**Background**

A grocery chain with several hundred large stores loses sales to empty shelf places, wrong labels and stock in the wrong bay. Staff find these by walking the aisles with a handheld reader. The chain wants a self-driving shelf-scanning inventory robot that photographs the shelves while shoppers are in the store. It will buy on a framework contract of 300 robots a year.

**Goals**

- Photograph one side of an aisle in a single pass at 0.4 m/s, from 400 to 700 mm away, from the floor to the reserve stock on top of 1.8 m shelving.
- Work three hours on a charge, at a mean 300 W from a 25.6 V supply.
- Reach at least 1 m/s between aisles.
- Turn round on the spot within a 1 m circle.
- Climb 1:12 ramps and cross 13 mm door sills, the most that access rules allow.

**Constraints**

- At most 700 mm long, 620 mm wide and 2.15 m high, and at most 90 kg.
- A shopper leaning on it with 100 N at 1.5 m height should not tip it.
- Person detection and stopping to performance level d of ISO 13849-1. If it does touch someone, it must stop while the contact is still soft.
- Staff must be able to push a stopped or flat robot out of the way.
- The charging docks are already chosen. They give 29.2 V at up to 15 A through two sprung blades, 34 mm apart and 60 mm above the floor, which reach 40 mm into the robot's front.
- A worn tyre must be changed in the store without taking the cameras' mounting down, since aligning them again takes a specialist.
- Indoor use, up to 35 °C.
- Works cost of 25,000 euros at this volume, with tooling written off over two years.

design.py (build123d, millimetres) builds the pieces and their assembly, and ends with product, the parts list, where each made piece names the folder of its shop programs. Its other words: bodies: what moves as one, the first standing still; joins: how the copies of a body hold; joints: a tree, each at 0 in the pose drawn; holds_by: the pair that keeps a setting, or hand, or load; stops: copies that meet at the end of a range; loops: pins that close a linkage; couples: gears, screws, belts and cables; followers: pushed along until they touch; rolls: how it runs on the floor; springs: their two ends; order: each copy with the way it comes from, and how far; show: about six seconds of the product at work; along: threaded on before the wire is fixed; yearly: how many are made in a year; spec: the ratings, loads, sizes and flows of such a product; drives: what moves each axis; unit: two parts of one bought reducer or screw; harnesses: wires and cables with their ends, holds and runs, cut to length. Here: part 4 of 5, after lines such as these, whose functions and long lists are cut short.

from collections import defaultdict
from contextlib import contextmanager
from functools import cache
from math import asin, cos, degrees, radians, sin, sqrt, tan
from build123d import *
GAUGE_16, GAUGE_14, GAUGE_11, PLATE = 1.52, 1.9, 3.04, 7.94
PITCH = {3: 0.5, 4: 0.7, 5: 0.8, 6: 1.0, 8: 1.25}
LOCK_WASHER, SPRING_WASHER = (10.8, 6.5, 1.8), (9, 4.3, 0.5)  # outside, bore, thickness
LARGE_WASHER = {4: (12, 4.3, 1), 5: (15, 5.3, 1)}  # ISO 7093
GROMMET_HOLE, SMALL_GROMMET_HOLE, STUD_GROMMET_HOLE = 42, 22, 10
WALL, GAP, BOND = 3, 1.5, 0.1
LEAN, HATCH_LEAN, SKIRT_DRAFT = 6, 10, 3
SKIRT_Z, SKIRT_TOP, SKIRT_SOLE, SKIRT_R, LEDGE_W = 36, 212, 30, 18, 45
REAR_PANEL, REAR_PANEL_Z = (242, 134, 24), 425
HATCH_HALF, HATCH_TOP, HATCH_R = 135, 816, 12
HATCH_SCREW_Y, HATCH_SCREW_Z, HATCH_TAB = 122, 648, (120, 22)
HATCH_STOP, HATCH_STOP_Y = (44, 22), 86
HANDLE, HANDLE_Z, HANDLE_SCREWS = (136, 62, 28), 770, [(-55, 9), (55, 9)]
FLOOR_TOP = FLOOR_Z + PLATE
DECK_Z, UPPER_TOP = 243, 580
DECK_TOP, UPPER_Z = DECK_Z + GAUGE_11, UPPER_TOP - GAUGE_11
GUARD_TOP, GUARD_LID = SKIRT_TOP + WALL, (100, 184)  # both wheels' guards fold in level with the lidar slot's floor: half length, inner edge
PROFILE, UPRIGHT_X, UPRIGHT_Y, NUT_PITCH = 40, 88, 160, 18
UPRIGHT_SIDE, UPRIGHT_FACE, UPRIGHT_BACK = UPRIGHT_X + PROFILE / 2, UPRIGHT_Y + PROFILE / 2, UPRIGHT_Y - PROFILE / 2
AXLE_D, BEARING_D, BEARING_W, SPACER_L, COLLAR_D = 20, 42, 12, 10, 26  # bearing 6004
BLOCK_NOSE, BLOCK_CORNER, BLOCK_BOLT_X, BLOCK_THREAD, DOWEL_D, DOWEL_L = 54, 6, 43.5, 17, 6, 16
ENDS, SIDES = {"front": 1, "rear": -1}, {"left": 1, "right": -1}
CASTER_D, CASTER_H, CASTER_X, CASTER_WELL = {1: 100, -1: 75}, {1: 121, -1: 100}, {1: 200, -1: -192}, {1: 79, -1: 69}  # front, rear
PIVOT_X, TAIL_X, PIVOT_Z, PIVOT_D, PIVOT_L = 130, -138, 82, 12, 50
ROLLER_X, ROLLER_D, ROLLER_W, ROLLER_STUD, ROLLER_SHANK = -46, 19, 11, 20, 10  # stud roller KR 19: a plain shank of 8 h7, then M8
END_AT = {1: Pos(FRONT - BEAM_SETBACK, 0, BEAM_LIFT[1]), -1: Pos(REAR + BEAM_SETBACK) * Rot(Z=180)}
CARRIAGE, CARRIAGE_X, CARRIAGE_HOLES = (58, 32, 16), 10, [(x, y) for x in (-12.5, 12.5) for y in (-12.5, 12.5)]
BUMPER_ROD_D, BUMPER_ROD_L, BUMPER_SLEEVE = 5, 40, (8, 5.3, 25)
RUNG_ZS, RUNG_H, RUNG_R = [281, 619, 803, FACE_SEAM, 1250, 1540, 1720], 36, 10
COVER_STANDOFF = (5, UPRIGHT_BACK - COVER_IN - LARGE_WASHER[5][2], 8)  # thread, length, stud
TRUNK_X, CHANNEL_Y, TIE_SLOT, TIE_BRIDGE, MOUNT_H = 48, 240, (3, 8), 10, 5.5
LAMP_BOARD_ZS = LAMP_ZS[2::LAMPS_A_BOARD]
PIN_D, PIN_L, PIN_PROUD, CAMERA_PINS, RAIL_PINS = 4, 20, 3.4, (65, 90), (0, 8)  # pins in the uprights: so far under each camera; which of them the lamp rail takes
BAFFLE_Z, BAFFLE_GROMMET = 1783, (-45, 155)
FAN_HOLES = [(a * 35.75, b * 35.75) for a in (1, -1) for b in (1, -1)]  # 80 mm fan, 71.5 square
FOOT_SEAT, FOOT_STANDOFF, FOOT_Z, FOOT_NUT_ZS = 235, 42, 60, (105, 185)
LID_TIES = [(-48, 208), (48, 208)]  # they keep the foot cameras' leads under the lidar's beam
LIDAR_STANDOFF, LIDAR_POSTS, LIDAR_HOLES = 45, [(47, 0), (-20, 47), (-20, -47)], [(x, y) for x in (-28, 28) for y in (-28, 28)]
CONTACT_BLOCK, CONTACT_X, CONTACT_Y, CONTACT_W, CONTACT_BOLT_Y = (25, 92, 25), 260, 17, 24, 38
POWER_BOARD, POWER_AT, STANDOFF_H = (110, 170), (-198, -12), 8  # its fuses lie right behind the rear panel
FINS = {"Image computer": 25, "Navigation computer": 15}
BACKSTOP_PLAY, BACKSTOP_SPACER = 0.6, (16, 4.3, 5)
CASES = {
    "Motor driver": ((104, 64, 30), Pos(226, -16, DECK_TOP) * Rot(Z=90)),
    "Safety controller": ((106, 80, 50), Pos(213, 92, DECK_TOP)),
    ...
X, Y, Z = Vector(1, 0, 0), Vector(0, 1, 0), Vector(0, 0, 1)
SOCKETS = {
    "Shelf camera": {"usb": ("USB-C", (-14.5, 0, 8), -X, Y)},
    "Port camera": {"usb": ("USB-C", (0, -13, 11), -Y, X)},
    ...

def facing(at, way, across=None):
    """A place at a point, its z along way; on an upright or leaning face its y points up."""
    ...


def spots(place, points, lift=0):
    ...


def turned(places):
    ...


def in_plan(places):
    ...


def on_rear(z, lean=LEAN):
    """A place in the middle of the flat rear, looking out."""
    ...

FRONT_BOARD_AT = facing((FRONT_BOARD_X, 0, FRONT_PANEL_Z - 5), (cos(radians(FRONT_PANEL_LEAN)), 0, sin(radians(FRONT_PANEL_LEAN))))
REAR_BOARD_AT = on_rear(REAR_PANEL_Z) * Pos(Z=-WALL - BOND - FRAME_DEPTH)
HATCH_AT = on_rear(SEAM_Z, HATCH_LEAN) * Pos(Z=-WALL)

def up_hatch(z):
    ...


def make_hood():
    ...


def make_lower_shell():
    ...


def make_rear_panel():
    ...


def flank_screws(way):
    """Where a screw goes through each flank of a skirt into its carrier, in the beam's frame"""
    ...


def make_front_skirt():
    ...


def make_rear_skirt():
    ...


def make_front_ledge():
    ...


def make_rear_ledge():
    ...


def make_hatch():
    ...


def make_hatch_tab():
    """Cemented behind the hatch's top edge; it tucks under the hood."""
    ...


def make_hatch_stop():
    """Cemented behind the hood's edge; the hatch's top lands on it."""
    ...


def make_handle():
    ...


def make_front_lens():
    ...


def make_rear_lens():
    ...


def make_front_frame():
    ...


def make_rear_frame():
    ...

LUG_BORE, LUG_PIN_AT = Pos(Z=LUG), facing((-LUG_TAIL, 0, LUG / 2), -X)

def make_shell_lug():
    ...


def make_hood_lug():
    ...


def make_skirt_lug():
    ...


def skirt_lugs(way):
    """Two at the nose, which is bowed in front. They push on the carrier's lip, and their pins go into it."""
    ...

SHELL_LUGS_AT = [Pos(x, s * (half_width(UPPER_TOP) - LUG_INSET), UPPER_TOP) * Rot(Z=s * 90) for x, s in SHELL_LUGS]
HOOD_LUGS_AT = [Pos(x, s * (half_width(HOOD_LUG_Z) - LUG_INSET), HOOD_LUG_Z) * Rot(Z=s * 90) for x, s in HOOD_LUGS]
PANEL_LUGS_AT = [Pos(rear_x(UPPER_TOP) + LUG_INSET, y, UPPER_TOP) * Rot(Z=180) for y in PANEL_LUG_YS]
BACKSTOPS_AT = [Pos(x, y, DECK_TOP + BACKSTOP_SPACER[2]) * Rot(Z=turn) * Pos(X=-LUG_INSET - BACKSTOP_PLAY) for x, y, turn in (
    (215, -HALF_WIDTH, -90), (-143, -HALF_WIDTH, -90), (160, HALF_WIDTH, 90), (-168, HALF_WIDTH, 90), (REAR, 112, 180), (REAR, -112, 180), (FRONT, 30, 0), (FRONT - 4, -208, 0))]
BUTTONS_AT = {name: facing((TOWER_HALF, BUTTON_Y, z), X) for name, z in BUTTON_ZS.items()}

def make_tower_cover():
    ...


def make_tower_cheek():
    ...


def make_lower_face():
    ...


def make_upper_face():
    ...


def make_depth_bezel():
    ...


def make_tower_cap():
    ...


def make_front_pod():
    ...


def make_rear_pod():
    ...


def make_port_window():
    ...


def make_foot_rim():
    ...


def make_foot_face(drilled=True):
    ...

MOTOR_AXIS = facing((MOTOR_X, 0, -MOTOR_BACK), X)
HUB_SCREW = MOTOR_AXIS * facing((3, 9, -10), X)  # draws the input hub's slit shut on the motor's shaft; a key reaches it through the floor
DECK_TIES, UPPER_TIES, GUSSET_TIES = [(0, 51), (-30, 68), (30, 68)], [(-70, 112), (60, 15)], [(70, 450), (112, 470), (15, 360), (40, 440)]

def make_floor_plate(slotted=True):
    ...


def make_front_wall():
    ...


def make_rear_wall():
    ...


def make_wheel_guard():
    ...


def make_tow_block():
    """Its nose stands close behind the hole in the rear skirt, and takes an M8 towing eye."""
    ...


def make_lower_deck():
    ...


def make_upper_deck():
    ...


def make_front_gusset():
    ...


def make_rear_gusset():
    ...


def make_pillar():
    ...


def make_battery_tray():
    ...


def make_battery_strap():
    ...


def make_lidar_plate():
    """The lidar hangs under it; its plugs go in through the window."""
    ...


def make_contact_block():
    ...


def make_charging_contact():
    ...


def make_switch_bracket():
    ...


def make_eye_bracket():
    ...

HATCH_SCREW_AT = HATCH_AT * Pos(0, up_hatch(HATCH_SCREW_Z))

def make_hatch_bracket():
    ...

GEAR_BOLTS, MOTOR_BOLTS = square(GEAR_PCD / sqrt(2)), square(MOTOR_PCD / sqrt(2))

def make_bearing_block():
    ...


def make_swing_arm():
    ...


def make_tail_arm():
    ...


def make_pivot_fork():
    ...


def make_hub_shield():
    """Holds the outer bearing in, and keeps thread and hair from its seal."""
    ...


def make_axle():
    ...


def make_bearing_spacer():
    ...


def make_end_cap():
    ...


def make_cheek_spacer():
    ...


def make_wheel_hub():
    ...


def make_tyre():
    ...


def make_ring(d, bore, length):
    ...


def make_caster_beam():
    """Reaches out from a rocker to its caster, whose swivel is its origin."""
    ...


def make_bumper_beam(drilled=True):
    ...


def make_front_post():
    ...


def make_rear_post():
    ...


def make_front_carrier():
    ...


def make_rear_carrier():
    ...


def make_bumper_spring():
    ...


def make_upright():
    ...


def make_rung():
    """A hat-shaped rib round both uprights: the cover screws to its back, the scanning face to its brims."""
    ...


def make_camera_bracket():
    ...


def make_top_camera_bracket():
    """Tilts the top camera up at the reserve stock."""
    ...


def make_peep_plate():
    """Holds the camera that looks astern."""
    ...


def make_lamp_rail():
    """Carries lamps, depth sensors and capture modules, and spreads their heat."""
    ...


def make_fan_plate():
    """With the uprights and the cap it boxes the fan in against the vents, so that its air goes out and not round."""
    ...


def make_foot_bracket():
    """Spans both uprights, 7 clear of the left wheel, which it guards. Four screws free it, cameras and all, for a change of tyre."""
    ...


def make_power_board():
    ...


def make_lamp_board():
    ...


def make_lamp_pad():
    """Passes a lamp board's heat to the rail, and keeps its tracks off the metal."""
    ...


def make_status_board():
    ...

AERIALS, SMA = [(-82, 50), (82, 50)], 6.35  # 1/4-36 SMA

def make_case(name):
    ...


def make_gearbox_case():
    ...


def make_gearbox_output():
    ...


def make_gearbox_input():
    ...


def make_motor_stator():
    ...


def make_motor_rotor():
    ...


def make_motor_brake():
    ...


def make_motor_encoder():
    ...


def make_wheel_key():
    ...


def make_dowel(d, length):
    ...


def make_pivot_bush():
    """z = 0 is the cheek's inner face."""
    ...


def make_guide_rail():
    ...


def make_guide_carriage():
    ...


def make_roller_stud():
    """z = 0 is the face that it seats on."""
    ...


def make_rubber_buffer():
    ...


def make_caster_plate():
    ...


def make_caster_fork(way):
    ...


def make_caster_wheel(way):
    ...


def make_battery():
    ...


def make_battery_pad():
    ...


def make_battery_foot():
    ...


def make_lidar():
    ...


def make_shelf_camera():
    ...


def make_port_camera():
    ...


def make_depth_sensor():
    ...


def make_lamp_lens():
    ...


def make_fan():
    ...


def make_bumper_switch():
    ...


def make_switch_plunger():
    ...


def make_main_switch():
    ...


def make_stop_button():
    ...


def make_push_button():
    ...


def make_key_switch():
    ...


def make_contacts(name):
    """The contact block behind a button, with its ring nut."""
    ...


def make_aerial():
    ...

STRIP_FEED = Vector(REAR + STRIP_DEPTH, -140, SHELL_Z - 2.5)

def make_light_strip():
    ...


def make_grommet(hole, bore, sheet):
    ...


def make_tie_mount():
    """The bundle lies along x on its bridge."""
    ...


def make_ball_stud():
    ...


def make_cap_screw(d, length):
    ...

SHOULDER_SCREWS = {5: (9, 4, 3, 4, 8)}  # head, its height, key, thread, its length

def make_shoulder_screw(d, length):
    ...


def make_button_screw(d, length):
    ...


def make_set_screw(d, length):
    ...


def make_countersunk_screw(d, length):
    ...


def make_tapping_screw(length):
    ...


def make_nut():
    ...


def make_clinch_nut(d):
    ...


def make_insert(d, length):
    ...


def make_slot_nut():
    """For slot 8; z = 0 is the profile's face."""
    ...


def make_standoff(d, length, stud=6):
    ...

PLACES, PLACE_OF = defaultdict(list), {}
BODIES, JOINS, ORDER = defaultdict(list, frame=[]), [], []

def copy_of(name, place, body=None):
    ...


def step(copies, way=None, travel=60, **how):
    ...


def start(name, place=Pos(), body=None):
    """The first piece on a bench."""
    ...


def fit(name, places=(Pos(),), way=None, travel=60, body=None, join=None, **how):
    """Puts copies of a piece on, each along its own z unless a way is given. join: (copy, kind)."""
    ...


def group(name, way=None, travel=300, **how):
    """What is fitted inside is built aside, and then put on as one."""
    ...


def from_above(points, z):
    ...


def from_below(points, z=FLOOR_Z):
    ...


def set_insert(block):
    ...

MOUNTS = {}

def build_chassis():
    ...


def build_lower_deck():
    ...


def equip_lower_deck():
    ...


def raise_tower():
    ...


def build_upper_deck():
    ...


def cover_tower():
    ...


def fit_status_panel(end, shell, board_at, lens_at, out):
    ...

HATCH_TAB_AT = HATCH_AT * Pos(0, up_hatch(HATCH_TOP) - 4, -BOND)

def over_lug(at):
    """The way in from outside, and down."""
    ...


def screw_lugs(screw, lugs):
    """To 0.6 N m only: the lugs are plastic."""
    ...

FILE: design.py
def cover_base():
    for end, way in ENDS.items():
        bumper, lugs = f"{end} bumper", [END_AT[way] * p for p in skirt_lugs(way)]
        with group(f"{end} skirt", X * way, 340):
            skirt = start(f"{end.title()} skirt", body=bumper)
            for block in fit("Skirt lug", lugs, Z, 200, bumper, (skirt, "glue")):
                fit("Locating pin", [PLACE_OF[block] * LUG_PIN_AT * Pos(Z=-0.6 * PIN_L)], travel=30, body=bumper, join=(block, "glue"))
            fit(f"{end.title()} ledge", [Pos(Z=SKIRT_TOP + BOND)], body=bumper, join=(skirt, "glue"))
        fit("Button screw M5x10", [END_AT[way] * p for p in flank_screws(way)], body=bumper)
    step([copy_of("Light strip", Pos())], in_place="wound")  # a limp band that is laid round the deck's rim on silicone adhesive
    JOINS.append(["Light strip-1", "Lower deck-1", "glue"])
    fit("Backstop spacer", from_above(in_plan(BACKSTOPS_AT), DECK_TOP))
    for at in BACKSTOPS_AT:
        step([copy_of("Shell lug", at)], path=over_lug(at))
    screw_lugs("Screw M4x35", BACKSTOPS_AT)
    with group("lower shell", path=[[0, 0, 500], [0, -700, 0]]):
        fit("Shell lug", SHELL_LUGS_AT, -Z, 360, join=(start("Lower shell"), "glue"))
    with group("rear panel", -X):
        panel = start("Rear panel")
        fit("Shell lug", PANEL_LUGS_AT, X, 150, join=(panel, "glue"))
        fit_status_panel("Rear", panel, REAR_BOARD_AT, on_rear(REAR_PANEL_Z) * Pos(Z=-WALL), -X)
    screw_lugs("Screw M4x30", SHELL_LUGS_AT + PANEL_LUGS_AT)
    with group("hood", path=[[0, 0, 200], [0, -700, 0]]):
        hood = start("Hood")
        for k, block in enumerate(fit("Hood lug", HOOD_LUGS_AT, -Z, join=(hood, "glue")), 1):
            set_insert(block)
            fit("Ball stud", turned([PLACE_OF[block]]), join=(f"Stud grommet-{k}", "snap"))
        fit("Hatch stop", turned(spots(HATCH_TAB_AT, [(HATCH_STOP_Y, 0), (-HATCH_STOP_Y, 0)])), join=(hood, "glue"))
        fit_status_panel("Front", hood, FRONT_BOARD_AT, Pos(), X)
    with group("hatch", Vector(-1, 0, -1).normalized(), 100, turn={"at": list(on_rear(HATCH_TOP, HATCH_LEAN).position), "axis": [0, 1, 0], "angle": 25}):
        hatch = start("Hatch", HATCH_AT)
        fit("Hatch tab", turned([HATCH_TAB_AT]), join=(hatch, "glue"))
        fit("Handle", [HATCH_AT * Pos(0, up_hatch(HANDLE_Z), WALL)])
        fit("Long tapping screw", turned(spots(HATCH_AT * Pos(0, up_hatch(HANDLE_Z)), HANDLE_SCREWS)))
    fit("Button screw M4x8", spots(HATCH_SCREW_AT, [(HATCH_SCREW_Y, 0), (-HATCH_SCREW_Y, 0)], WALL))


build_chassis()
build_lower_deck()
raise_tower()
equip_lower_deck()
build_upper_deck()
cover_tower()
cover_base()


# ================================================================ wiring
# Rails, all 25.6 V from the battery through the 30 A main fuse and the main switch (harness Battery, 6 mm2) unless stated:
#   DRIVE    F1 20 A, 10 A running   two contactors in series, then the motor driver            Drive supply, AWG12
#   PC       F2 10 A, 7.5 A          both computers with their fans, network switch             Upper deck, AWG16
#   LAMP     F3 4 A, 2 A             lamp driver; on its 36 V each board holds 0.53 A           Rear, Lamp line, Lamp links
#   CONVERT  F7 5 A, 2.5 A           converter: a steady 24 V from the pack's 20 to 29.2        Converter, AWG18
#   AUX      24 V, F4 2 A, 0.9 A     fans, status lights                                        Rear, Upper deck, Light strip
#   SAFE     24 V, F5 2 A, 1.4 A     safety controller, and by it lidars, contactors, brakes    Rear guard
#   CHARGE   F6 20 A, 15 A in        from the dock's 29.2 V charger; a diode keeps the contacts dead      Charge, Drive supply
#   STANDBY  2 A fuse in the pack    brake release; live with the key off and after the pack has cut out  Buttons and brakes
#   PoE      48 V, 0.3 A a module    from the network switch; modules give their sensors 5 V    Network leads, sensor leads
# Motors: motor driver, by Left and Right motor. Encoders and Hall sensors: motor driver, by their own screened leads.
# The safety controller watches both lidars' protective fields, both bumpers, the stop button (two channels each), the wheels' speed
# and the contactors' mirror contacts. A field stops the robot on a ramp, before it touches. A bumper, the stop button or a ramp that
# fails takes the torque off, drops both contactors and cuts the brakes' coils; only the reset button lets it start again.
# The lidars scan 224 above the floor. Below that the depth cameras watch: the navigation computer pulses two FLOOR lines while they show the
# way clear. Without both, the safety controller allows only 0.15 m/s, from which the robot stops within its bumpers' stroke.
# The release key, while it is held turned, changes both brakes over to STANDBY, and the robot can be pushed. STANDBY runs through the
# stop button's third contact, so the stop always sets the brakes; the key's mirror contact keeps the drives off until it is back at rest.
# Lidars, safety controller: network switch. Shelf, port and depth cameras: capture modules.
# Front depth camera, speaker, motor driver, and the battery's charge, current and temperature: navigation computer.
# Light strip, status panels and the lamps' enable line: power board, on a serial link to the navigation computer.
HARNESSES = []
SPINE_OPEN, BOARD_ON, BASE_OPEN, PODS_ON = "@foot bracket", f"Screw M3x6-{len(PLACES['Screw M3x6'])}", "Depth sensor-7", "@rear pod"


def plug(copy, port, **more):
    kind, at, out, row = SOCKETS[copy.rsplit("-", 1)[0]][port]
    mouth = Plane(PLACE_OF[copy] * facing(at, out, row))
    return {"on": copy, "by": kind, "at": list(mouth.origin), "out": list(mouth.z_dir), "row": list(mouth.x_dir), "keyed": "numbered sleeve", **more}


def header(ref, board="Power board-1"):
    return {"board": board, "ref": ref, "keyed": "numbered sleeve"}


def fork(at, along):
    return {"at": list(at), "along": list(along)}


def deck_tie(k, lift):
    return {"tie": "Lower deck-1", **fork((*DECK_TIES[k], DECK_TOP + lift), X)}


def upper_tie(k, lift):
    return {"tie": "Upper deck-1", **fork((*UPPER_TIES[k], UPPER_TOP + lift), X)}


def gusset_tie(k, lift, way=1):
    return {"tie": "Front gusset-1" if way > 0 else "Rear gusset-1", **fork((way * (UPRIGHT_SIDE + GAUGE_11 + lift), *GUSSET_TIES[k]), Z)}


def mounted(name, lift):
    return {"tie": MOUNTS[name], **fork((PLACE_OF[MOUNTS[name]] * Pos(Z=MOUNT_H + lift)).position, Plane(PLACE_OF[MOUNTS[name]]).x_dir)}


def trunk(way, first, last):
    """A run up the spine from rung to rung; its slack bows in, clear of the cover."""
    via = [f"r{first}"]
    for k in range(first, last):
        low, high = RUNG_ZS[k - 1:k + 1]
        via += [high - low + 4, [way * TRUNK_X, UPRIGHT_Y, (low + high) / 2], f"r{k + 1}"]
    return via


def braided(*via):
    return {"via": list(via), "cover": "braid"}


def pair(net, a, b, size, amps, back="GND"):
    """Both leads of a load; a and b: the end, its live pin, its return pin."""
    return [[net, f"{a[0]}.{a[1]}", f"{b[0]}.{b[1]}", f"{size} red", amps], [back, f"{a[0]}.{a[2]}", f"{b[0]}.{b[2]}", f"{size} black", amps]]


def status_wires(a, b, amps):
    return [[net, f"{a}.{pin}", f"{b}.{pin}", f"AWG24 {colour}", amps] for pin, (net, colour) in enumerate((("AUX", "red"), ("BLUE", "blue"), ("GREEN", "green")), 1)]


def jacketed(wires, kind="0.14 cable"):
    """Wires between the same two ends, as the cores of one cable."""
    a, b = (end.split(".")[0] for end in wires[0][1:3])
    return {"kind": f"{len(wires)}x{kind}", "from": a, "to": b,
            "cores": [[net, start.split(".")[1], end.split(".")[1], size.split()[-1], amps] for net, start, end, size, amps in wires]}


def harness(name, ends, holds, runs, wires=(), cables=(), after=BASE_OPEN):
    HARNESSES.append({"name": name, "after": after, "ends": ends, "holds": holds, "runs": runs, "wires": list(wires), "cables": list(cables)})


def lead(name, cable, a, b, via, holds=None, after=BASE_OPEN):
    """A ready-made cable between two sockets."""
    harness(name, {"a": a, "b": b}, holds or {}, [["a", *via, "b"]], cables=[{**cable, "from": "a", "to": "b"}], after=after)


USB = {"kind": "USB 3 cable, slim, with screw-locking plugs", "d": 3.2, "amps": 0.4}
CAT6 = {"kind": "Cat6 patch cable, slim", "d": 3.8, "amps": 0.3}
ENCODER = {"kind": "8x0.14 screened encoder cable", "d": 4.6, "amps": 0.1}
CAN = {"kind": "2x2x0.14 screened CAN cable, twisted pairs", "d": 3.8, "amps": 0.05}

# ---------------------------------------------------------------- power
harness("Battery",
        {"bat": plug("Battery-1", "out", after=BASE_OPEN), "f1": plug("Main fuse-1", "in"), "f2": plug("Main fuse-1", "out"),
         "s1": plug("Main switch-1", "in"), "s2": plug("Main switch-1", "out"), "board": header("J1")},
        {"top": gusset_tie(0, 5.5, -1), "rear": fork((-176, 112, 305), -Z), "low": fork((-146, 122, 195), (0.4, 0.3, -0.9))},
        [braided("bat", 280, [-85, -50, 540], [-120, 40, 525], "top"), ["top", 175, "rear"], ["rear", 115, [-172, 133, 335], "f1"], ["rear", 170, [-185, 150, 350], "f2"],
         ["rear", 160, [-200, 125, 335], [-222, 135, 290], "board"], ["rear", 125, [-174, 112, 245], "low"], ["low", 110, [-138, 160, 155], "s1"], ["low", 88, [-146, 142, 153], "s2"]],
        [["BAT", "bat.2", "f1.1", "6 mm2 silicone red", 22], ["FUSED", "f2.1", "s1.1", "6 mm2 silicone red", 22],
         ["VBAT", "s2.1", "board.2", "6 mm2 silicone red", 22], ["GND", "bat.1", "board.1", "6 mm2 silicone black", 22]], after=BOARD_ON)
harness("Charge",
        {**{end: {"on": f"Charging contact-{k}", "by": "ring M4", "at": [CONTACT_X, s * CONTACT_Y, FLOOR_TOP + CONTACT_BLOCK[2] + GAUGE_14], "out": [-1, 0, 0], "row": [0, 0, 1]}
            for end, k, s in (("plus", 1, 1), ("minus", 2, -1))}, "diode": plug("Charge diode-1", "in", after=BASE_OPEN)},
        {"tie": {"tie": "Front post-2", "after": "Front post-2", **fork((PLACE_OF["Front post-2"] * Pos(-15, 0, 45)).position, Z)}},
        [["plus", 150, [205, -8, 62], [176, -48, 60], "tie"], ["minus", 120, [205, -30, 64], [178, -50, 66], "tie"], ["tie", 305, [169, -68, 125], [172, -82, 245], [172, -115, 320], "diode"]],
        [["DOCK", "plus.1", "diode.2", "AWG12 silicone red", 15], ["GND", "minus.1", "diode.1", "AWG12 silicone black", 15]], after="Charging contact-2")
harness("Drive supply",
        {"board": header("J2"), "charge": header("J13"), "k1": plug("Contactor-1", "in"), "k2": plug("Contactor-2", "out"), "driver": plug("Motor driver-1", "power"),
         "plus": plug("Charge diode-1", "plus"), "minus": plug("Charge diode-1", "minus")},
        {"back": fork((-128, 50, 296), (1, 0.2, -0.4)), "tie": deck_tie(0, 5.8), "y": fork((200, -20, 390), -Y)},
        [["board", 85, [-155, 52, 318], "back"], ["charge", 85, [-160, 30, 315], "back"], ["back", 145, [-108, 51, 288], "tie"], braided("tie", 295, [110, 50, 287], [180, 28, 350], "y"),
         ["y", 160, [240, -85, 355], "k1"], ["y", 240, [250, -150, 370], "k2"], ["y", 125, [204, -58, 350], "driver"], ["y", 255, [185, -170, 360], "plus"], ["y", 260, [166, -170, 360], "minus"]],
        [["DRIVE", "board.2", "k1.1", "AWG12 silicone red", 10], ["MOTORS", "k2.1", "driver.2", "AWG12 silicone red", 10], ["GND", "board.1", "driver.1", "AWG12 silicone black", 10],
         ["CHARGE", "charge.2", "plus.1", "AWG12 silicone red", 15], ["GND", "charge.1", "minus.1", "AWG12 silicone black", 15]], after=BOARD_ON)
harness("Converter", {"board": header("J14"), "unit": plug("Converter-1", "power")}, {}, [braided("board", 265, [-200, -52, 345], [-112, -36, 335], "unit")],
        pair("CONVERT", ("board", 1, 3), ("unit", 1, 3), "AWG18 silicone", 2.5) + pair("+24V", ("board", 2, 4), ("unit", 2, 4), "AWG18 silicone", 2.3), after=BOARD_ON)
harness("Contactor link", {"k1": plug("Contactor-1", "out"), "k2": plug("Contactor-2", "in")}, {}, [["k1", 68, [248, -142, 320], "k2"]],
        [["LINK", "k1.1", "k2.1", "AWG12 silicone red", 10]])
for k, side, power, signal in ((1, "left", [[153, 8, 245], [205, 8, 345]], [[163, 14, 245], [190, 2, 325]]), (2, "right", [[153, -72, 245], [215, -72, 340]], [[163, -62, 245], [188, -38, 330]])):
    harness(f"{side.title()} motor", {"motor": plug(f"Motor stator-{k}", "phases"), "driver": plug("Motor driver-1", f"phases {side}")}, {"low": mounted(f"{side} motor", 3.4)},
            [braided("motor", 70, [138, SIDES[side] * 36, 175], "low", 265, *power, "driver")],
            [[f"{phase}{k}", f"driver.{pin}", f"motor.{pin}", f"AWG16 silicone {colour}", 5] for pin, (phase, colour) in enumerate(zip("UVW", ("yellow", "green", "blue")), 1)])
    lead(f"{side.title()} encoder", ENCODER, plug(f"Motor encoder-{k}", "signal"), plug("Motor driver-1", f"encoder {side}"), [278, *signal])

# ---------------------------------------------------------------- control
harness("Upper deck",
        {"pc": header("J3"), "light": header("J9"), "link": header("J11"), "image": plug("Image computer-1", "power"), "nav": plug("Navigation computer-1", "power"),
         "serial": plug("Navigation computer-1", "serial"), "net": plug("Network switch-1", "power"), "panel": header("J1", "Status board-2")},
        {"y": fork((-170, 10, 350), (0.2, 0.7, 0.7)), "riser": gusset_tie(1, 6, -1), "top": upper_tie(0, 6), "front": fork((145, 60, 625), -Y), "tie": upper_tie(1, 3)},
        [["pc", 80, "y"], ["light", 145, [-185, -60, 305], "y"], ["link", 140, [-168, -60, 300], "y"], braided("y", 195, [-125, 100, 405], "riser"),
         braided("riser", 310, [-176, 168, 578], [-150, 135, 620], "top"), braided("top", 265, [60, 108, 590], [130, 105, 615], "front"),
         ["front", 120, [110, 18, 595], "tie"], ["tie", 90, [15, 8, 595], "image"], ["front", 115, [122, 0, 600], "nav"], ["front", 115, [142, 0, 600], "serial"],
         ["front", 140, [125, 35, 660], [98, 60, 675], "net"], ["front", 155, [160, 15, 680], "panel"]],
        pair("PC", ("pc", 1, 4), ("image", 1, 2), "AWG16 silicone", 3.6) + pair("PC", ("pc", 2, 5), ("nav", 1, 2), "AWG16 silicone", 1.3)
        + pair("PC", ("pc", 3, 6), ("net", 1, 2), "AWG16 silicone", 2.6),
        [jacketed(status_wires("light", "panel", 0.1)),
         jacketed([[net, f"link.{pin}", f"serial.{pin}", colour, 0.01] for pin, (net, colour) in enumerate((("GND", "black"), ("RX>TX", "white"), ("TX>RX", "yellow")), 1)],
                  "0.14 screened cable")])
harness("Rear",
        {"lamp": header("J4"), "in": header("J6"), "out": header("J7"), "light": header("J10"), "driver": plug("Lamp driver-1", "in"),
         "intake": plug("Fan-1", "power"), "exhaust": plug("Fan-2", "power"), "panel": header("J1", "Status board-1")},
        {"y": fork((-195, -20, 325), Y), "tie": deck_tie(1, 3.2), **{f"r{k}": mounted(f"fan {k}", 2) for k in range(2, 8)}},
        [["lamp", 75, [-178, -36, 305], "y"], ["in", 95, "y"], ["out", 115, "y"], ["light", 105, "y"], ["intake", 250, [-60, -42, 258], [-112, -48, 280], [-165, -58, 318], "y"],
         ["y", 110, [-180, 8, 360], "panel"], braided("y", 270, [-190, 50, 330], [-135, 72, 305], [-108, 68, 296], "tie"), ["tie", 120, [10, 74, 270], [22, 88, 300], "driver"],
         ["tie", 435, [-62, 80, 275], [-55, 120, 340], "r2"], [*trunk(-1, 2, 7), 190, [*BAFFLE_GROMMET, BAFFLE_Z], [-15, 162, 1797], "exhaust"]],
        pair("LAMP", ("lamp", 1, 3), ("driver", 1, 3), "AWG22", 2) + [["ENABLE", "lamp.2", "driver.2", "AWG22 white", 0.01]]
        + pair("AUX", ("in", 1, 2), ("intake", 1, 2), "AWG24", 0.1) + status_wires("light", "panel", 0.1),
        [jacketed(pair("AUX", ("out", 1, 2), ("exhaust", 1, 2), "AWG26", 0.1))])
for k, name, length in zip((3, 4), FINS, (70, 55)):
    harness(f"{name} fan", {"a": plug(f"{name}-1", "fan"), "b": plug(f"Fan-{k}", "power")}, {}, [["a", length, "b"]], pair(f"FAN{k}", ("a", 1, 2), ("b", 1, 2), "AWG24", 0.1))
harness("Light strip", {"board": header("J8"), "strip": {"on": "Light strip-1", "by": "lead", "at": list(STRIP_FEED), "out": [1, 0, 0], "row": [0, 1, 0], "pitch": 2}}, {},
        [["board", 115, [-232, -105, 290], [-243, -135, 268], "strip"]], status_wires("board", "strip", 0.5), after="Light strip-1")


# ---------------------------------------------------------------- safety
def safety(port):
    return plug("Safety controller-1", port, after=BASE_OPEN)


def cores(a, first, b, *nets):
    """Cores from the pins of a, from its pin first on, to the pins of b; a net is its name, colour and current."""
    return [[net, f"{a}.{first + k}", f"{b}.{k + 1}", colour, amps] for k, (net, colour, amps) in enumerate(nets)]


def loop(net):
    return (net, "yellow", 0.01), (f"{net}_RETURN", "brown", 0.01)


def guard_cables(end):
    """A lidar's supply, its two safe outputs and its choice of field, and the two switches of the bumper under it."""
    signals = [(f"{end}_{name}", colour, 0.01) for name, colour in (("OSSD1", "white"), ("OSSD2", "grey"), ("FIELD1", "green"), ("FIELD2", "blue"))]
    return [jacketed(cores("safety", 1, "lidar", (f"{end}_SUPPLY", "red", 0.2), ("GND", "black", 0.2), *signals)),
            jacketed(cores("safety", 7, "s1", *loop(f"{end}_BUMPER1"))), jacketed(cores("safety", 9, "s2", *loop(f"{end}_BUMPER2")))]


harness("Front guard", {"safety": safety("front"), "lidar": plug("Lidar-1", "safe"), "s1": plug("Bumper switch-1", "contact"), "s2": plug("Bumper switch-2", "contact")},
        {"y": fork((178, 0, 212), (0.4, 0, -1))},
        [["safety", 170, [212, 135, 370], "lidar"], braided("safety", 220, [196, 62, 340], [177, 4, 290], [175, 1, 245], "y"),
         ["y", 90, [208, 10, 180], "s1"], ["y", 90, [208, -10, 180], "s2"]], cables=guard_cables("FRONT"))
harness("Rear guard",
        {"safety": safety("rear"), "power": safety("power"), "board": header("J5"), "lidar": plug("Lidar-2", "safe"), "s1": plug("Bumper switch-3", "contact"), "s2": plug("Bumper switch-4", "contact")},
        {"front": fork((138, 72, 316), (-0.7, -0.2, -0.7)), "tie": deck_tie(2, 4.8), "back": fork((-142, 80, 288), (-0.7, 0.7, 0)), "riser": gusset_tie(2, 2.6, -1),
         "y": fork((-165, 40, 185), (-0.3, -1, -0.3))},
        [["safety", 92, [163, 92, 343], "front"], ["power", 65, [160, 70, 332], "front"], braided("front", 135, [110, 67, 298], "tie", 190, [-30, 60, 270], [-108, 67, 284], "back"),
         ["back", 190, [-185, 80, 300], [-190, 0, 300], "board"], braided("back", 145, [-162, 96, 245], "y"), ["y", 105, [-192, -6, 165], "s1"], ["y", 90, [-192, 14, 160], "s2"],
         ["back", 145, [-152, 85, 320], [-122, 30, 330], "riser", 285, [-135, -40, 405], [-185, -140, 385], "lidar"]],
        pair("SAFE", ("board", 1, 2), ("power", 1, 2), "AWG22", 1.4), guard_cables("REAR"))
harness("Contactor coils", {"safety": safety("coils"), "k1": plug("Contactor-1", "coil"), "k2": plug("Contactor-2", "coil")}, {"y": fork((222, -95, 345), (0, -1, -0.6))},
        [braided("safety", 245, [224, 40, 375], [230, -30, 390], "y"), ["y", 55, "k1"], ["y", 100, "k2"]],
        cables=[jacketed(cores("safety", 4 * k - 3, f"k{k}", (f"COIL{k}", "red", 0.1), (f"COIL{k}_RETURN", "black", 0.1), *loop(f"MIRROR{k}"))) for k in (1, 2)])
lead("Torque off and speed", {**ENCODER, "kind": "8x0.14 screened control cable"}, safety("drive"), plug("Motor driver-1", "safe"), [180, [258, 25, 355]])
harness("Floor watch", {"safety": safety("floor"), "nav": plug("Navigation computer-1", "floor")}, {}, [["safety", 570, [196, 122, 578], [205, 80, 640], [228, -50, 640], "nav"]],
        cables=[jacketed(cores("safety", 1, "nav", *loop("FLOOR1"), *loop("FLOOR2")))])
# One cable with numbered cores runs up the tower. Each circuit in it: net, current, its two pins at the buttons, its plug in the base and first pin.
BUTTON_CIRCUITS = [("STOP1", 0.01, "stop.1", "stop.2", "safety", 1), ("STOP2", 0.01, "stop.3", "stop.4", "safety", 3), ("RESET", 0.01, "reset.1", "reset.2", "safety", 5),
                   ("KEY_AT_REST", 0.01, "release.9", "release.10", "safety", 7), ("BRAKES_SAFE", 0.6, "release.1", "release.2", "brakes", 1),
                   ("STANDBY", 0.6, "stop.5", "release.4", "standby", 1), ("LEFT_BRAKE", 0.3, "release.5", "release.6", "left", 1), ("RIGHT_BRAKE", 0.3, "release.7", "release.8", "right", 1)]
BUTTON_CORES = [(net, amps, pins[k], f"{base}.{base_pin + k}")
                for name, amps, *pins, base, base_pin in BUTTON_CIRCUITS for k, net in enumerate((name, f"{name}_RETURN"))]
harness("Buttons and brakes",
        {**{name.lower(): plug(f"{name} block-1", "contacts", after="Key switch-1") for name in BUTTONS_AT}, "safety": safety("buttons"), "brakes": safety("brakes"),
         "standby": plug("Battery-1", "standby", after=BASE_OPEN), "left": plug("Motor brake-1", "coil"), "right": plug("Motor brake-2", "coil"),
         "top": {"by": "strip", **fork((120, CHANNEL_Y + 6, 1335), Z)}, "y": {"by": "strip", **fork((135, 115, 415), (0.4, 0, -1))}},
        {**{f"r{k}": mounted(f"buttons {k}", 4.4) for k in range(2, 6)}, "riser": gusset_tie(1, 4.4), "low": mounted("brakes", 2.2)},
        [["top", 55, "stop"], ["top", 142, [121, 248, 1420], "reset"], braided("top", 240, [121, 252, 1420], [121, 248, 1500], "release"),
         ["top", 87, "r5", 240, "r4", 213, "r3", 187, "r2", 215, [128, 185, 565], "riser", 61, "y"], ["y", 125, "safety"], ["y", 145, "brakes"],
         ["y", 285, [150, 70, 400], [135, -30, 470], [112, -68, 495], "standby"], braided("y", 285, [155, 20, 340], [152, -6, 245], "low"), ["low", 90, "left"], ["low", 80, "right"]],
        [[net, f"{strip}.{k}", pin, "0.25 mm2 black", amps] for k, (net, amps, *pins) in enumerate(BUTTON_CORES, 1) for strip, pin in zip(("top", "y"), pins)]
        + [["RELEASE_FEED", "stop.6", "release.3", "0.25 mm2 red", 0.6]],
        [jacketed([[net, f"top.{k}", f"y.{k}", "black", amps] for k, (net, amps, *_) in enumerate(BUTTON_CORES, 1)], "0.25 cable")], after="@rear gusset")

# ---------------------------------------------------------------- lamps
harness("Lamp line", {"a": plug("Lamp driver-1", "out"), "b": header("J1", "Lamp board-1")}, {},
        [["a", 260, [5, 130, 312], [24, 215, 255], [26, 250, 256], [26, 264, 290], "b"]], pair("+36V", ("a", 1, 2), ("b", 1, 2), "AWG24", 1.3))
for k in range(1, len(LAMP_BOARD_ZS)):
    harness(f"Lamp link {k}", {"a": header("J2", f"Lamp board-{k}"), "b": header("J1", f"Lamp board-{k + 1}")}, {}, [["a", 54, "b"]],
            pair("+36V", ("a", 1, 2), ("b", 1, 2), "AWG24", 1))


# ---------------------------------------------------------------- data
def network(k):
    return plug("Network switch-1", f"net{k}")


def navigation(port):
    return plug("Navigation computer-1", port)


lead("Rear lidar network", CAT6, plug("Lidar-2", "net"), network(0), [315, [-172, -140, 400], [-130, 10, 412], "tie", 480, [-150, 75, 510], [-186, 156, 578], [-140, 110, 710]],
     {"tie": gusset_tie(3, 2.2, -1)})
lead("Image network", CAT6, plug("Image computer-1", "net"), network(1), [165, [-72, 15, 660], [-72, 48, 695]])
lead("Navigation network", CAT6, navigation("net"), network(2), [250, [55, 10, 640], [-35, 45, 700]])
lead("Front lidar network", CAT6, plug("Lidar-1", "net"), network(3), [680, [186, 140, 578], [120, 110, 715], [-10, 60, 730]])
lead("Safety network", CAT6, safety("net"), network(9), [515, [186, 120, 578], [130, 90, 700]])
lead("Battery CAN", CAN, plug("Battery-1", "can"), navigation("can"), [525, [160, -60, 515], [195, 95, 525], [176, 128, 578], [172, 85, 630], [164, 10, 598]])
lead("Driver USB", USB, plug("Motor driver-1", "usb"), navigation("driver"), [520, [205, 45, 430], [194, 132, 578], [192, 80, 630], [185, 10, 600]])
lead("Eye USB", USB, plug("Depth sensor-7", "usb"), navigation("eye"), [80])
lead("Speaker USB", USB, plug("Speaker-1", "usb"), navigation("speaker"), [280, [0, 36, 590], [90, 25, 612]])
lead("Module network 1", CAT6, plug("Capture module-1", "net"), network(8), [390, [54, 175, 300], [50, 145, 345], "tie", 150, [50, 105, 690]], {"tie": mounted("network 2", 2.2)})
lead("Module network 2", CAT6, plug("Capture module-2", "net"), network(7), [225, [46, 180, 668], [36, 150, 695], [36, 110, 718]])
harness("Tower network", {**{f"m{k}": plug(f"Capture module-{k}", "net") for k in (3, 4, 5)}, **{f"n{k}": network(k + 1) for k in (3, 4, 5)}},
        {f"r{k}": mounted(f"network {k}", 4.3) for k in (3, 4, 5, 6)},
        [trunk(1, 3, 6), ["m5", 110, "r6"], ["m4", 95, "r5"], ["m3", 205, "r3"],
         ["r3", 195, [35, 128, 745], "n3"], ["r3", 185, [40, 128, 745], "n4"], ["r3", 185, [45, 128, 745], "n5"]],
        cables=[{**CAT6, "from": f"m{k}", "to": f"n{k}"} for k in (3, 4, 5)])

# Sensor, its capture module and socket, the lead's length, and where the fitter leads it. They are plugged from behind, on the bare spine.
SENSOR_LEADS = [
    ("Shelf camera-11", 1, 0, 225, [10, 243, 115], [48, 246, 195], "tie", 185, [40, 186, 240], [15, 195, 320]), ("Shelf camera-12", 1, 1, 95, [-30, 246, 200], "tie", 215, [-40, 186, 240], [-12, 200, 320]),
    ("Depth sensor-1", 1, 2, 150, [-33, 197, 335]), ("Shelf camera-1", 1, 3, 130, [-28, 224, 395]), ("Shelf camera-2", 1, 4, 110), ("Depth sensor-2", 1, 5, 140, [-30, 197, 540]),
    ("Shelf camera-3", 2, 0, 115), ("Shelf camera-4", 2, 2, 105), ("Depth sensor-3", 2, 4, 105, [-28, 197, 850]),
    ("Shelf camera-5", 3, 1, 110), ("Port camera-1", 3, 2, 185, [-100, 222, 1085]), ("Shelf camera-6", 3, 3, 110), ("Depth sensor-4", 3, 4, 120, [-30, 197, 1152]),
    ("Port camera-2", 3, 5, 190, [75, 210, 1192], [0, 212, 1165]),
    ("Shelf camera-7", 4, 1, 110), ("Shelf camera-8", 4, 3, 110), ("Depth sensor-5", 4, 4, 105, [-28, 197, 1460]),
    ("Shelf camera-9", 5, 1, 105), ("Shelf camera-10", 5, 2, 125), ("Depth sensor-6", 5, 3, 120, [-28, 197, 1762]),
    ("Depth sensor-9", 5, 4, 225, [-60, 216, 1860], [-10, 214, 1800]), ("Depth sensor-8", 5, 5, 260, [115, 216, 1885], [30, 216, 1860], [0, 213, 1800]),
]
POD_PLUGS = {"Depth sensor-8": {"after": PODS_ON}, "Depth sensor-9": {"after": PODS_ON, "exit": [0.57, 0, -0.82]}}  # the rear one is angled, close under the cap
for camera, module, socket, *via in SENSOR_LEADS:
    lead(camera.replace("-", " "), USB, plug(camera, "usb", **POD_PLUGS.get(camera, {})), plug(f"Capture module-{module}", f"usb{socket}"), via,
         {"tie": {"tie": "Foot bracket-1", **fork((*LID_TIES[1 - socket], GUARD_TOP + 1.9), Y)}} if "tie" in via else None, SPINE_OPEN)


def copies(name, piece):
    return [place * piece for place in PLACES[name]]


if __name__ == "__main__":
    assembly = Compound(children=[
        *copies("Hood", make_hood()),  # Hood
        *copies("Lower shell", make_lower_shell()),  # Lower shell
        *copies("Rear panel", make_rear_panel()),  # Rear panel
        *copies("Hatch", make_hatch()),  # Hatch
        *copies("Hatch tab", make_hatch_tab()),  # Hatch tab
        *copies("Hatch stop", make_hatch_stop()),  # Hatch stop
        *copies("Handle", make_handle()),  # Handle
        *copies("Front skirt", make_front_skirt()),  # Front skirt
        *copies("Rear skirt", make_rear_skirt()),  # Rear skirt
        *copies("Front ledge", make_front_ledge()),  # Front ledge
        *copies("Rear ledge", make_rear_ledge()),  # Rear ledge
        *copies("Shell lug", make_shell_lug()),  # Shell lug
        *copies("Hood lug", make_hood_lug()),  # Hood lug
        *copies("Skirt lug", make_skirt_lug()),  # Skirt lug
        *copies("Front lens", make_front_lens()),  # Front lens
        *copies("Rear lens", make_rear_lens()),  # Rear lens
        *copies("Front frame", make_front_frame()),  # Front frame
        *copies("Rear frame", make_rear_frame()),  # Rear frame
        *copies("Tower cover", make_tower_cover()),  # Tower cover
        *copies("Tower cheek", make_tower_cheek()),  # Tower cheek
        *copies("Tower cap", make_tower_cap()),  # Tower cap
        *copies("Front pod", make_front_pod()),  # Front pod
        *copies("Rear pod", make_rear_pod()),  # Rear pod
        *copies("Port window", make_port_window()),  # Port window
        *copies("Lower face", make_lower_face()),  # Lower face
        *copies("Upper face", make_upper_face()),  # Upper face
        *copies("Depth bezel", make_depth_bezel()),  # Depth bezel
        *copies("Foot rim", make_foot_rim()),  # Foot rim
        *copies("Foot face", make_foot_face()),  # Foot face
        *copies("Floor plate", make_floor_plate()),  # Floor plate
        *copies("Front wall", make_front_wall()),  # Front wall
        *copies("Rear wall", make_rear_wall()),  # Rear wall
        *copies("Lower deck", make_lower_deck()),  # Lower deck
        *copies("Upper deck", make_upper_deck()),  # Upper deck
        *copies("Front gusset", make_front_gusset()),  # Front gusset
        *copies("Rear gusset", make_rear_gusset()),  # Rear gusset
        *copies("Pillar", make_pillar()),  # Pillar
        *copies("Battery tray", make_battery_tray()),  # Battery tray
        *copies("Battery strap", make_battery_strap()),  # Battery strap
        *copies("Lidar plate", make_lidar_plate()),  # Lidar plate
        *copies("Contact block", make_contact_block()),  # Contact block
        *copies("Charging contact", make_charging_contact()),  # Charging contact
        *copies("Switch bracket", make_switch_bracket()),  # Switch bracket
        *copies("Eye bracket", make_eye_bracket()),  # Eye bracket
        *copies("Hatch bracket", make_hatch_bracket()),  # Hatch bracket
        *copies("Bearing block", make_bearing_block()),  # Bearing block
        *copies("Hub shield", make_hub_shield()),  # Hub shield
        *copies("Axle", make_axle()),  # Axle
        *copies("Bearing spacer", make_bearing_spacer()),  # Bearing spacer
        *copies("End cap", make_end_cap()),  # End cap
        *copies("Wheel hub", make_wheel_hub()),  # Wheel hub
        *copies("Tyre", make_tyre()),  # Tyre
        *copies("Caster beam", make_caster_beam()),  # Caster beam
        *copies("Bumper beam", make_bumper_beam()),  # Bumper beam
        *copies("Front post", make_front_post()),  # Front post
        *copies("Rear post", make_rear_post()),  # Rear post
        *copies("Swing arm", make_swing_arm()),  # Swing arm
        *copies("Tail arm", make_tail_arm()),  # Tail arm
        *copies("Pivot fork", make_pivot_fork()),  # Pivot fork
        *copies("Front carrier", make_front_carrier()),  # Front carrier
        *copies("Rear carrier", make_rear_carrier()),  # Rear carrier
        *copies("Bumper spring", make_bumper_spring()),  # Bumper spring
        *copies("Wheel guard", make_wheel_guard()),  # Wheel guard
        *copies("Tow block", make_tow_block()),  # Tow block
        *copies("Upright", make_upright()),  # Upright
        *copies("Rung", make_rung()),  # Rung
        *copies("Camera bracket", make_camera_bracket()),  # Camera bracket
        *copies("Top camera bracket", make_top_camera_bracket()),  # Top camera bracket
        *copies("Peep plate", make_peep_plate()),  # Peep plate
        *copies("Lamp rail", make_lamp_rail()),  # Lamp rail
        *copies("Fan plate", make_fan_plate()),  # Fan plate

        *copies("Foot bracket", make_foot_bracket()),  # Foot bracket
        *copies("Cheek spacer", make_cheek_spacer()),  # Cheek spacer
        *copies("Lamp pad", make_lamp_pad()),  # Lamp pad
        *copies("Power board", make_power_board()),  # Power board
        *copies("Lamp board", make_lamp_board()),  # Lamp board
        *copies("Status board", make_status_board()),  # Status board
        *copies("Gearbox case", make_gearbox_case()),  # Gearbox case
        *copies("Gearbox output", make_gearbox_output()),  # Gearbox output
        *copies("Gearbox input", make_gearbox_input()),  # Gearbox input
        *copies("Motor stator", make_motor_stator()),  # Motor stator
        *copies("Motor rotor", make_motor_rotor()),  # Motor rotor
        *copies("Motor brake", make_motor_brake()),  # Motor brake
        *copies("Motor encoder", make_motor_encoder()),  # Motor encoder
        *copies("Wheel key", make_wheel_key()),  # Wheel key
        *copies("Front caster plate", make_caster_plate()),  # Front caster plate
        *copies("Rear caster plate", make_caster_plate()),  # Rear caster plate
        *copies("Front caster fork", make_caster_fork(1)),  # Front caster fork
        *copies("Rear caster fork", make_caster_fork(-1)),  # Rear caster fork
        *copies("Front caster wheel", make_caster_wheel(1)),  # Front caster wheel
        *copies("Rear caster wheel", make_caster_wheel(-1)),  # Rear caster wheel
        *copies("Battery", make_battery()),  # Battery
        *copies("Lidar", make_lidar()),  # Lidar
        *copies("Shelf camera", make_shelf_camera()),  # Shelf camera
        *copies("Port camera", make_port_camera()),  # Port camera
        *copies("Depth sensor", make_depth_sensor()),  # Depth sensor
        *copies("Lamp lens", make_lamp_lens()),  # Lamp lens
        *copies("Fan", make_fan()),  # Fan
        *copies("Guide rail", make_guide_rail()),  # Guide rail
        *copies("Guide carriage", make_guide_carriage()),  # Guide carriage
        *copies("Bumper switch", make_bumper_switch()),  # Bumper switch
        *copies("Switch plunger", make_switch_plunger()),  # Switch plunger
        *copies("Main switch", make_main_switch()),  # Main switch
        *copies("Stop button", make_stop_button()),  # Stop button
        *copies("Push button", make_push_button()),  # Push button
        *copies("Key switch", make_key_switch()),  # Key switch
        *copies("Stop block", make_contacts("Stop block")),  # Stop block
        *copies("Reset block", make_contacts("Reset block")),  # Reset block
        *copies("Release block", make_contacts("Release block")),  # Release block
        *copies("Aerial", make_aerial()),  # Aerial
        *copies("Light strip", make_light_strip()),  # Light strip
        *copies("Battery pad", make_battery_pad()),  # Battery pad
        *copies("Battery foot", make_battery_foot()),  # Battery foot
        *copies("Tie mount", make_tie_mount()),  # Tie mount
        *copies("Ball stud", make_ball_stud()),  # Ball stud
        *copies("Slot nut", make_slot_nut()),  # Slot nut
        *copies("Motor driver", make_case("Motor driver")),  # Motor driver
        *copies("Safety controller", make_case("Safety controller")),  # Safety controller
        *copies("Converter", make_case("Converter")),  # Converter
        *copies("Charge diode", make_case("Charge diode")),  # Charge diode
        *copies("Contactor", make_case("Contactor")),  # Contactor
        *copies("Lamp driver", make_case("Lamp driver")),  # Lamp driver
        *copies("Main fuse", make_case("Main fuse")),  # Main fuse
        *copies("Image computer", make_case("Image computer")),  # Image computer
        *copies("Navigation computer", make_case("Navigation computer")),  # Navigation computer
        *copies("Network switch", make_case("Network switch")),  # Network switch
        *copies("Speaker", make_case("Speaker")),  # Speaker
        *copies("Capture module", make_case("Capture module")),  # Capture module
        *copies("Grommet", make_grommet(GROMMET_HOLE, GROMMET_HOLE - 4, GAUGE_11)),  # Grommet
        *copies("Small grommet", make_grommet(SMALL_GROMMET_HOLE, SMALL_GROMMET_HOLE - 4, GAUGE_11)),  # Small grommet
        *copies("Stud grommet", make_grommet(STUD_GROMMET_HOLE, 6.8, GAUGE_11)),  # Stud grommet
        *copies("Board standoff", make_standoff(3, STANDOFF_H)),  # Board standoff
        *copies("Lidar standoff", make_standoff(4, LIDAR_STANDOFF)),  # Lidar standoff
        *copies("Foot standoff", make_standoff(4, FOOT_STANDOFF)),  # Foot standoff
        *copies("Cover standoff", make_standoff(*COVER_STANDOFF)),  # Cover standoff
        *copies("Bearing inner ring", make_ring(27, AXLE_D, BEARING_W)),  # Bearing inner ring
        *copies("Bearing outer ring", make_ring(BEARING_D, 27.6, BEARING_W)),  # Bearing outer ring
        *copies("Dowel", make_dowel(DOWEL_D, DOWEL_L)),  # Dowel
        *copies("Locating pin", make_dowel(PIN_D, PIN_L)),  # Locating pin
        *copies("Pivot pin", make_dowel(PIVOT_D, PIVOT_L)),  # Pivot pin
        *copies("Pivot bush", make_pivot_bush()),  # Pivot bush
        *copies("Roller stud", make_roller_stud()),  # Roller stud
        *copies("Roller ring", make_ring(ROLLER_D, 8.05, ROLLER_W)),  # Roller ring
        *copies("Rubber buffer", make_rubber_buffer()),  # Rubber buffer
        *copies("Bumper rod", make_shoulder_screw(BUMPER_ROD_D, BUMPER_ROD_L)),  # Bumper rod
        *copies("Bumper sleeve", make_ring(*BUMPER_SLEEVE)),  # Bumper sleeve
        *copies("Large washer M4", make_ring(*LARGE_WASHER[4])),  # Large washer M4
        *copies("Large washer M5", make_ring(*LARGE_WASHER[5])),  # Large washer M5
        *copies("Set screw M5x8", make_set_screw(5, 8)),  # Set screw M5x8
        *copies("Backstop spacer", make_ring(*BACKSTOP_SPACER)),  # Backstop spacer
        *copies("Lock washer", make_ring(*LOCK_WASHER)),  # Lock washer
        *copies("Spring washer", make_ring(*SPRING_WASHER)),  # Spring washer
        *copies("Nut M3", make_nut()),  # Nut M3
        *copies("Screw M3x6", make_cap_screw(3, 6)),  # Screw M3x6
        *copies("Screw M3x8", make_cap_screw(3, 8)),  # Screw M3x8
        *copies("Screw M3x12", make_cap_screw(3, 12)),  # Screw M3x12
        *copies("Screw M3x16", make_cap_screw(3, 16)),  # Screw M3x16
        *copies("Screw M3x25", make_cap_screw(3, 25)),  # Screw M3x25
        *copies("Screw M4x8", make_cap_screw(4, 8)),  # Screw M4x8
        *copies("Screw M4x10", make_cap_screw(4, 10)),  # Screw M4x10
        *copies("Screw M4x12", make_cap_screw(4, 12)),  # Screw M4x12
        *copies("Screw M4x30", make_cap_screw(4, 30)),  # Screw M4x30
        *copies("Screw M4x35", make_cap_screw(4, 35)),  # Screw M4x35
        *copies("Screw M5x10", make_cap_screw(5, 10)),  # Screw M5x10
        *copies("Screw M5x14", make_cap_screw(5, 14)),  # Screw M5x14
        *copies("Screw M5x16", make_cap_screw(5, 16)),  # Screw M5x16
        *copies("Screw M5x45", make_cap_screw(5, 45)),  # Screw M5x45
        *copies("Screw M5x80", make_cap_screw(5, 80)),  # Screw M5x80
        *copies("Screw M6x10", make_cap_screw(6, 10)),  # Screw M6x10
        *copies("Screw M6x16", make_cap_screw(6, 16)),  # Screw M6x16
        *copies("Screw M6x20", make_cap_screw(6, 20)),  # Screw M6x20
        *copies("Screw M6x40", make_cap_screw(6, 40)),  # Screw M6x40
        *copies("Screw M8x20", make_cap_screw(8, 20)),  # Screw M8x20
        *copies("Screw M8x25", make_cap_screw(8, 25)),  # Screw M8x25
        *copies("Button screw M3x30", make_button_screw(3, 30)),  # Button screw M3x30
        *copies("Button screw M4x8", make_button_screw(4, 8)),  # Button screw M4x8
        *copies("Button screw M4x12", make_button_screw(4, 12)),  # Button screw M4x12
        *copies("Button screw M5x6", make_button_screw(5, 6)),  # Button screw M5x6
        *copies("Button screw M5x10", make_button_screw(5, 10)),  # Button screw M5x10
        *copies("Button screw M6x20", make_button_screw(6, 20)),  # Button screw M6x20
        *copies("Countersunk screw M8x25", make_countersunk_screw(8, 25)),  # Countersunk screw M8x25
        *copies("Tapping screw", make_tapping_screw(9.5)),  # Tapping screw
        *copies("Long tapping screw", make_tapping_screw(13)),  # Long tapping screw
        *copies("Clinch nut M4", make_clinch_nut(4)),  # Clinch nut M4
        *copies("Clinch nut M5", make_clinch_nut(5)),  # Clinch nut M5
        *copies("Insert M4", make_insert(4, 6)),  # Insert M4
    ])


# ================================================================ the product
def thread(male, d, z0, z1, pitch=None):
    return {"male": male, "d": d, "pitch": pitch or PITCH[d], "from": [0, 0, z0], "to": [0, 0, z1]}


def taps(places, d, depth, pitch=None):
    return [{"male": False, "d": d, "pitch": pitch or PITCH[d], "from": list(p.position), "to": list((p * Pos(Z=-depth)).position)} for p in places]


def unit(name, grams, finish, **more):
    return {"bought": name, "grams": grams, "finish": finish, **more}


def shoulder_screw(d, length):
    *_, thread_d, thread_l = SHOULDER_SCREWS[d]
    return unit(f"socket shoulder screw ISO 7379, {d} x {length}, M{thread_d}", round(0.0062 * d * d * (length + 2.5 * d)), "blackened steel", material="alloy steel 42CrMo4",
                threads=[thread(True, thread_d, -length, -length - thread_l)])


def fan_taps(name):
    return taps(from_above(FAN_HOLES, CASES[name][0][2]), 4, 8)


def contacts(name):
    return unit(name + ", 30 V 2 A, with its ring nut", 30, BLACK, threads=[thread(False, 22, -GAUGE_16, -17, 1.5)])


def standoff(d, length, stud=6):
    return unit(f"hexagon standoff M{d} x {length:g}, male and female", round(0.02 * d * d * length), ZINC, material="mild steel S235",
                threads=[thread(True, d, 0, -stud), thread(False, d, length, max(length - 10, 1))])


WHITE, WHITE_PAINT, SKIRT_GREY, BLACK = "#dcdcd4 plastic", "#dcdcd4 paint", "#34373d plastic", "black plastic"
GLOW, SMOKED = "#a4c2ff plastic", "#15171a plastic"
ANODISED, BARE, ZINC, STEEL = "black anodised aluminium", "aluminium", "zinc steel", "steel"
GEARBOX = "right-angle two-stage planetary gearbox, size 60, 24:1, 30 N m, with clamping input hub"
MOTOR = "brushless motor 24 V 100 W 3000 rpm, 0.32 N m and 0.96 at its peak, with 0.5 N m spring-applied brake with varistor, Hall sensors and 1024-line encoder"
CASTER = "swivel castor {} mm, polyurethane, double ball race, 60 kg"
ROLLER = "stud-type track roller KR 19 PP, M8, with hexagon socket"
GUIDE = "miniature linear ball guide MGN15H, rail 80"
PLUNGER_SWITCH = "limit switch with sprung overtravel plunger, opens positively at 2 mm, 14 mm stroke, 30 V 1 A"
MADE = {
    "Hood": ("ABS", WHITE),
    "Lower shell": ("ABS", WHITE),
    "Rear panel": ("ABS", WHITE),
    "Hatch": ("ABS", WHITE),
    "Hatch tab": ("ABS", WHITE),
    "Hatch stop": ("ABS", WHITE),
    "Handle": ("ABS", WHITE),
    "Front skirt": ("ABS", SKIRT_GREY),
    "Rear skirt": ("ABS", SKIRT_GREY),
    "Front ledge": ("ABS", BLACK),
    "Rear ledge": ("ABS", BLACK),
    "Shell lug": ("ABS", BLACK),
    "Hood lug": ("ABS", BLACK),
    "Skirt lug": ("ABS", BLACK),
    "Front lens": ("acrylic", GLOW),
    "Rear lens": ("acrylic", GLOW),
    "Front frame": ("ABS", WHITE),
    "Rear frame": ("ABS", WHITE),
    "Tower cover": ("aluminium 5052-H32", WHITE_PAINT),
    "Tower cheek": ("aluminium 5052-H32", WHITE_PAINT),
    "Tower cap": ("ABS", WHITE),
    "Front pod": ("ABS", WHITE),
    "Rear pod": ("ABS", WHITE),
    "Port window": ("acrylic", SMOKED),
    "Lower face": ("ABS", BLACK),
    "Upper face": ("ABS", BLACK),
    "Depth bezel": ("ABS", BLACK),
    "Foot rim": ("aluminium 5052-H32", WHITE_PAINT),
    "Foot face": ("ABS", BLACK),
    "Floor plate": ("aluminium 6061-T6", ANODISED),
    "Front wall": ("aluminium 5052-H32", ANODISED),
    "Rear wall": ("aluminium 5052-H32", ANODISED),
    "Lower deck": ("aluminium 5052-H32", ANODISED),
    "Upper deck": ("aluminium 5052-H32", ANODISED),
    "Front gusset": ("aluminium 5052-H32", BARE),
    "Rear gusset": ("aluminium 5052-H32", BARE),
    "Pillar": ("aluminium 6061-T6", BARE),
    "Battery tray": ("steel DC01", ZINC),
    "Battery strap": ("mild steel S235", ZINC),
    "Lidar plate": ("aluminium 5052-H32", ANODISED),
    "Contact block": ("acetal (POM)", BLACK),
    "Charging contact": ("copper", "nickel"),
    "Switch bracket": ("steel DC01", ZINC),
    "Eye bracket": ("aluminium 5052-H32", ANODISED),
    "Hatch bracket": ("steel DC01", ZINC),
    "Bearing block": ("aluminium 6061-T6", BARE),
    "Hub shield": ("steel DC01", ZINC),
    "Axle": ("steel C45", "blackened steel"),
    "Bearing spacer": ("free-cutting steel 11SMnPb30", "blackened steel"),
    "End cap": ("free-cutting steel 11SMnPb30", ZINC),
    "Wheel hub": ("aluminium 6061-T6", BARE),
    "Tyre": ("rubber NR", "grey rubber"),
    "Caster beam": ("aluminium 6061-T6", ANODISED),
    "Bumper beam": ("aluminium 6061-T6", ANODISED),
    "Front post": ("free-cutting steel 11SMnPb30", ZINC),
    "Rear post": ("free-cutting steel 11SMnPb30", ZINC),
    "Swing arm": ("aluminium 6061-T6", BARE),
    "Tail arm": ("aluminium 6061-T6", BARE),
    "Pivot fork": ("aluminium 6061-T6", BARE),
    "Front carrier": ("aluminium 5052-H32", ANODISED),
    "Rear carrier": ("aluminium 5052-H32", ANODISED),
    "Bumper spring": ("spring steel", "blackened steel"),
    "Wheel guard": ("aluminium 5052-H32", ANODISED),
    "Tow block": ("aluminium 6061-T6", BARE),
    "Upright": ("aluminium 6063-T6", BARE),
    "Rung": ("aluminium 5052-H32", BARE),
    "Camera bracket": ("aluminium 5052-H32", ANODISED),
    "Top camera bracket": ("aluminium 5052-H32", ANODISED),
    "Peep plate": ("steel DC01", ZINC),
    "Lamp rail": ("aluminium 5052-H32", ANODISED),
    "Fan plate": ("aluminium 5052-H32", ANODISED),
    "Foot bracket": ("aluminium 5052-H32", ANODISED),
    "Cheek spacer": ("aluminium 6061-T6", BARE),
    "Lamp pad": ("silicone", "grey rubber"),  # a heat-conducting grade
    "Power board": ("FR4", "green plastic"),
    "Lamp board": ("FR4", "white plastic"),
    "Status board": ("FR4", "white plastic"),
}
BOUGHT = {
    "Gearbox case": unit(GEARBOX, 1250, BARE, threads=taps(spots(Pos(), GEAR_BOLTS), 5, 10) + taps(spots(MOTOR_AXIS, MOTOR_BOLTS), 4, 10)),
    "Gearbox output": unit(GEARBOX, 300, STEEL),
    "Gearbox input": unit(GEARBOX, 90, STEEL, threads=taps([HUB_SCREW * Pos(Z=-3.5)], 3, 7.5)),
    "Motor stator": unit(MOTOR, 750, ANODISED),
    "Motor rotor": unit(MOTOR, 250, STEEL),
    "Motor brake": unit(MOTOR, 250, STEEL),
    "Motor encoder": unit(MOTOR, 50, BLACK),
    "Wheel key": unit("parallel key DIN 6885 A 6x6x22", 6, STEEL, material="steel C45"),
    "Front caster plate": unit(CASTER.format(CASTER_D[1]), 130, ZINC),
    "Front caster fork": unit(CASTER.format(CASTER_D[1]), 200, ZINC),
    "Front caster wheel": unit(CASTER.format(CASTER_D[1]), 180, "grey plastic"),
    "Rear caster plate": unit(CASTER.format(CASTER_D[-1]), 130, ZINC),
    "Rear caster fork": unit(CASTER.format(CASTER_D[-1]), 170, ZINC),
    "Rear caster wheel": unit(CASTER.format(CASTER_D[-1]), 120, "grey plastic"),
    "Battery": unit("LiFePO4 battery pack 25.6 V 45 Ah, with BMS protection, thermistor, charge gauge on CAN and a standby output fused at 2 A", 12000, "#27508f plastic"),
    "Lidar": unit("safety lidar 270 degrees, PL d, 80 x 80 x 95, 5 m protective field, two OSSD outputs, ranges by Ethernet, 24 V 6 W", 500, BLACK, threads=taps(from_below(LIDAR_HOLES, 0), 4, 7)),
    "Shelf camera": unit("USB 3 camera 13 MP with liquid-lens focus, 5 V 1.5 W", 60, ANODISED),
    "Port camera": unit("USB wide-angle camera, 5 V 1 W", 30, ANODISED),
    "Depth sensor": unit("USB depth camera, 5 V 2 W", 60, ANODISED),
    "Lamp lens": unit("LED collimator lens 28 mm in its holder, with two pegs", 6, "#c9ccd2 plastic", material="PC"),
    "Fan": unit("fan 80 x 25, 24 V 2 W, with finger guards and filter", 95, BLACK),
    "Guide rail": unit(GUIDE, 85, STEEL),
    "Guide carriage": unit(GUIDE, 92, STEEL, threads=taps(from_above(CARRIAGE_HOLES, CARRIAGE[2]), 3, 4.5)),
    "Bumper switch": unit(PLUNGER_SWITCH, 25, BLACK),
    "Switch plunger": unit(PLUNGER_SWITCH, 6, STEEL),
    "Main switch": unit("key-operated battery isolator switch 48 V 100 A", 120, BLACK),
    "Stop button": unit("emergency stop mushroom head 40, for a 22 mm hole, twist release", 30, "red plastic", threads=[thread(True, 22, 0, -16, 1.5)]),
    "Push button": unit("flush push button head, momentary, for a 22 mm hole", 15, BLACK, threads=[thread(True, 22, 0, -16, 1.5)]),
    "Key switch": unit("key switch head for a 22 mm hole, spring return, key free only at rest", 60, BLACK, threads=[thread(True, 22, 0, -16, 1.5)]),
    "Stop block": contacts("stop switch contact block, 3 NC"),
    "Reset block": contacts("reset switch contact block, 1 NO"),
    "Release block": contacts("brake release switch contact block, 2 changeover and 1 NC mirror contact"),
    "Aerial": unit("Wi-Fi stub aerial, SMA", 10, BLACK, threads=[thread(True, SMA, 0, -5, 0.706)]),
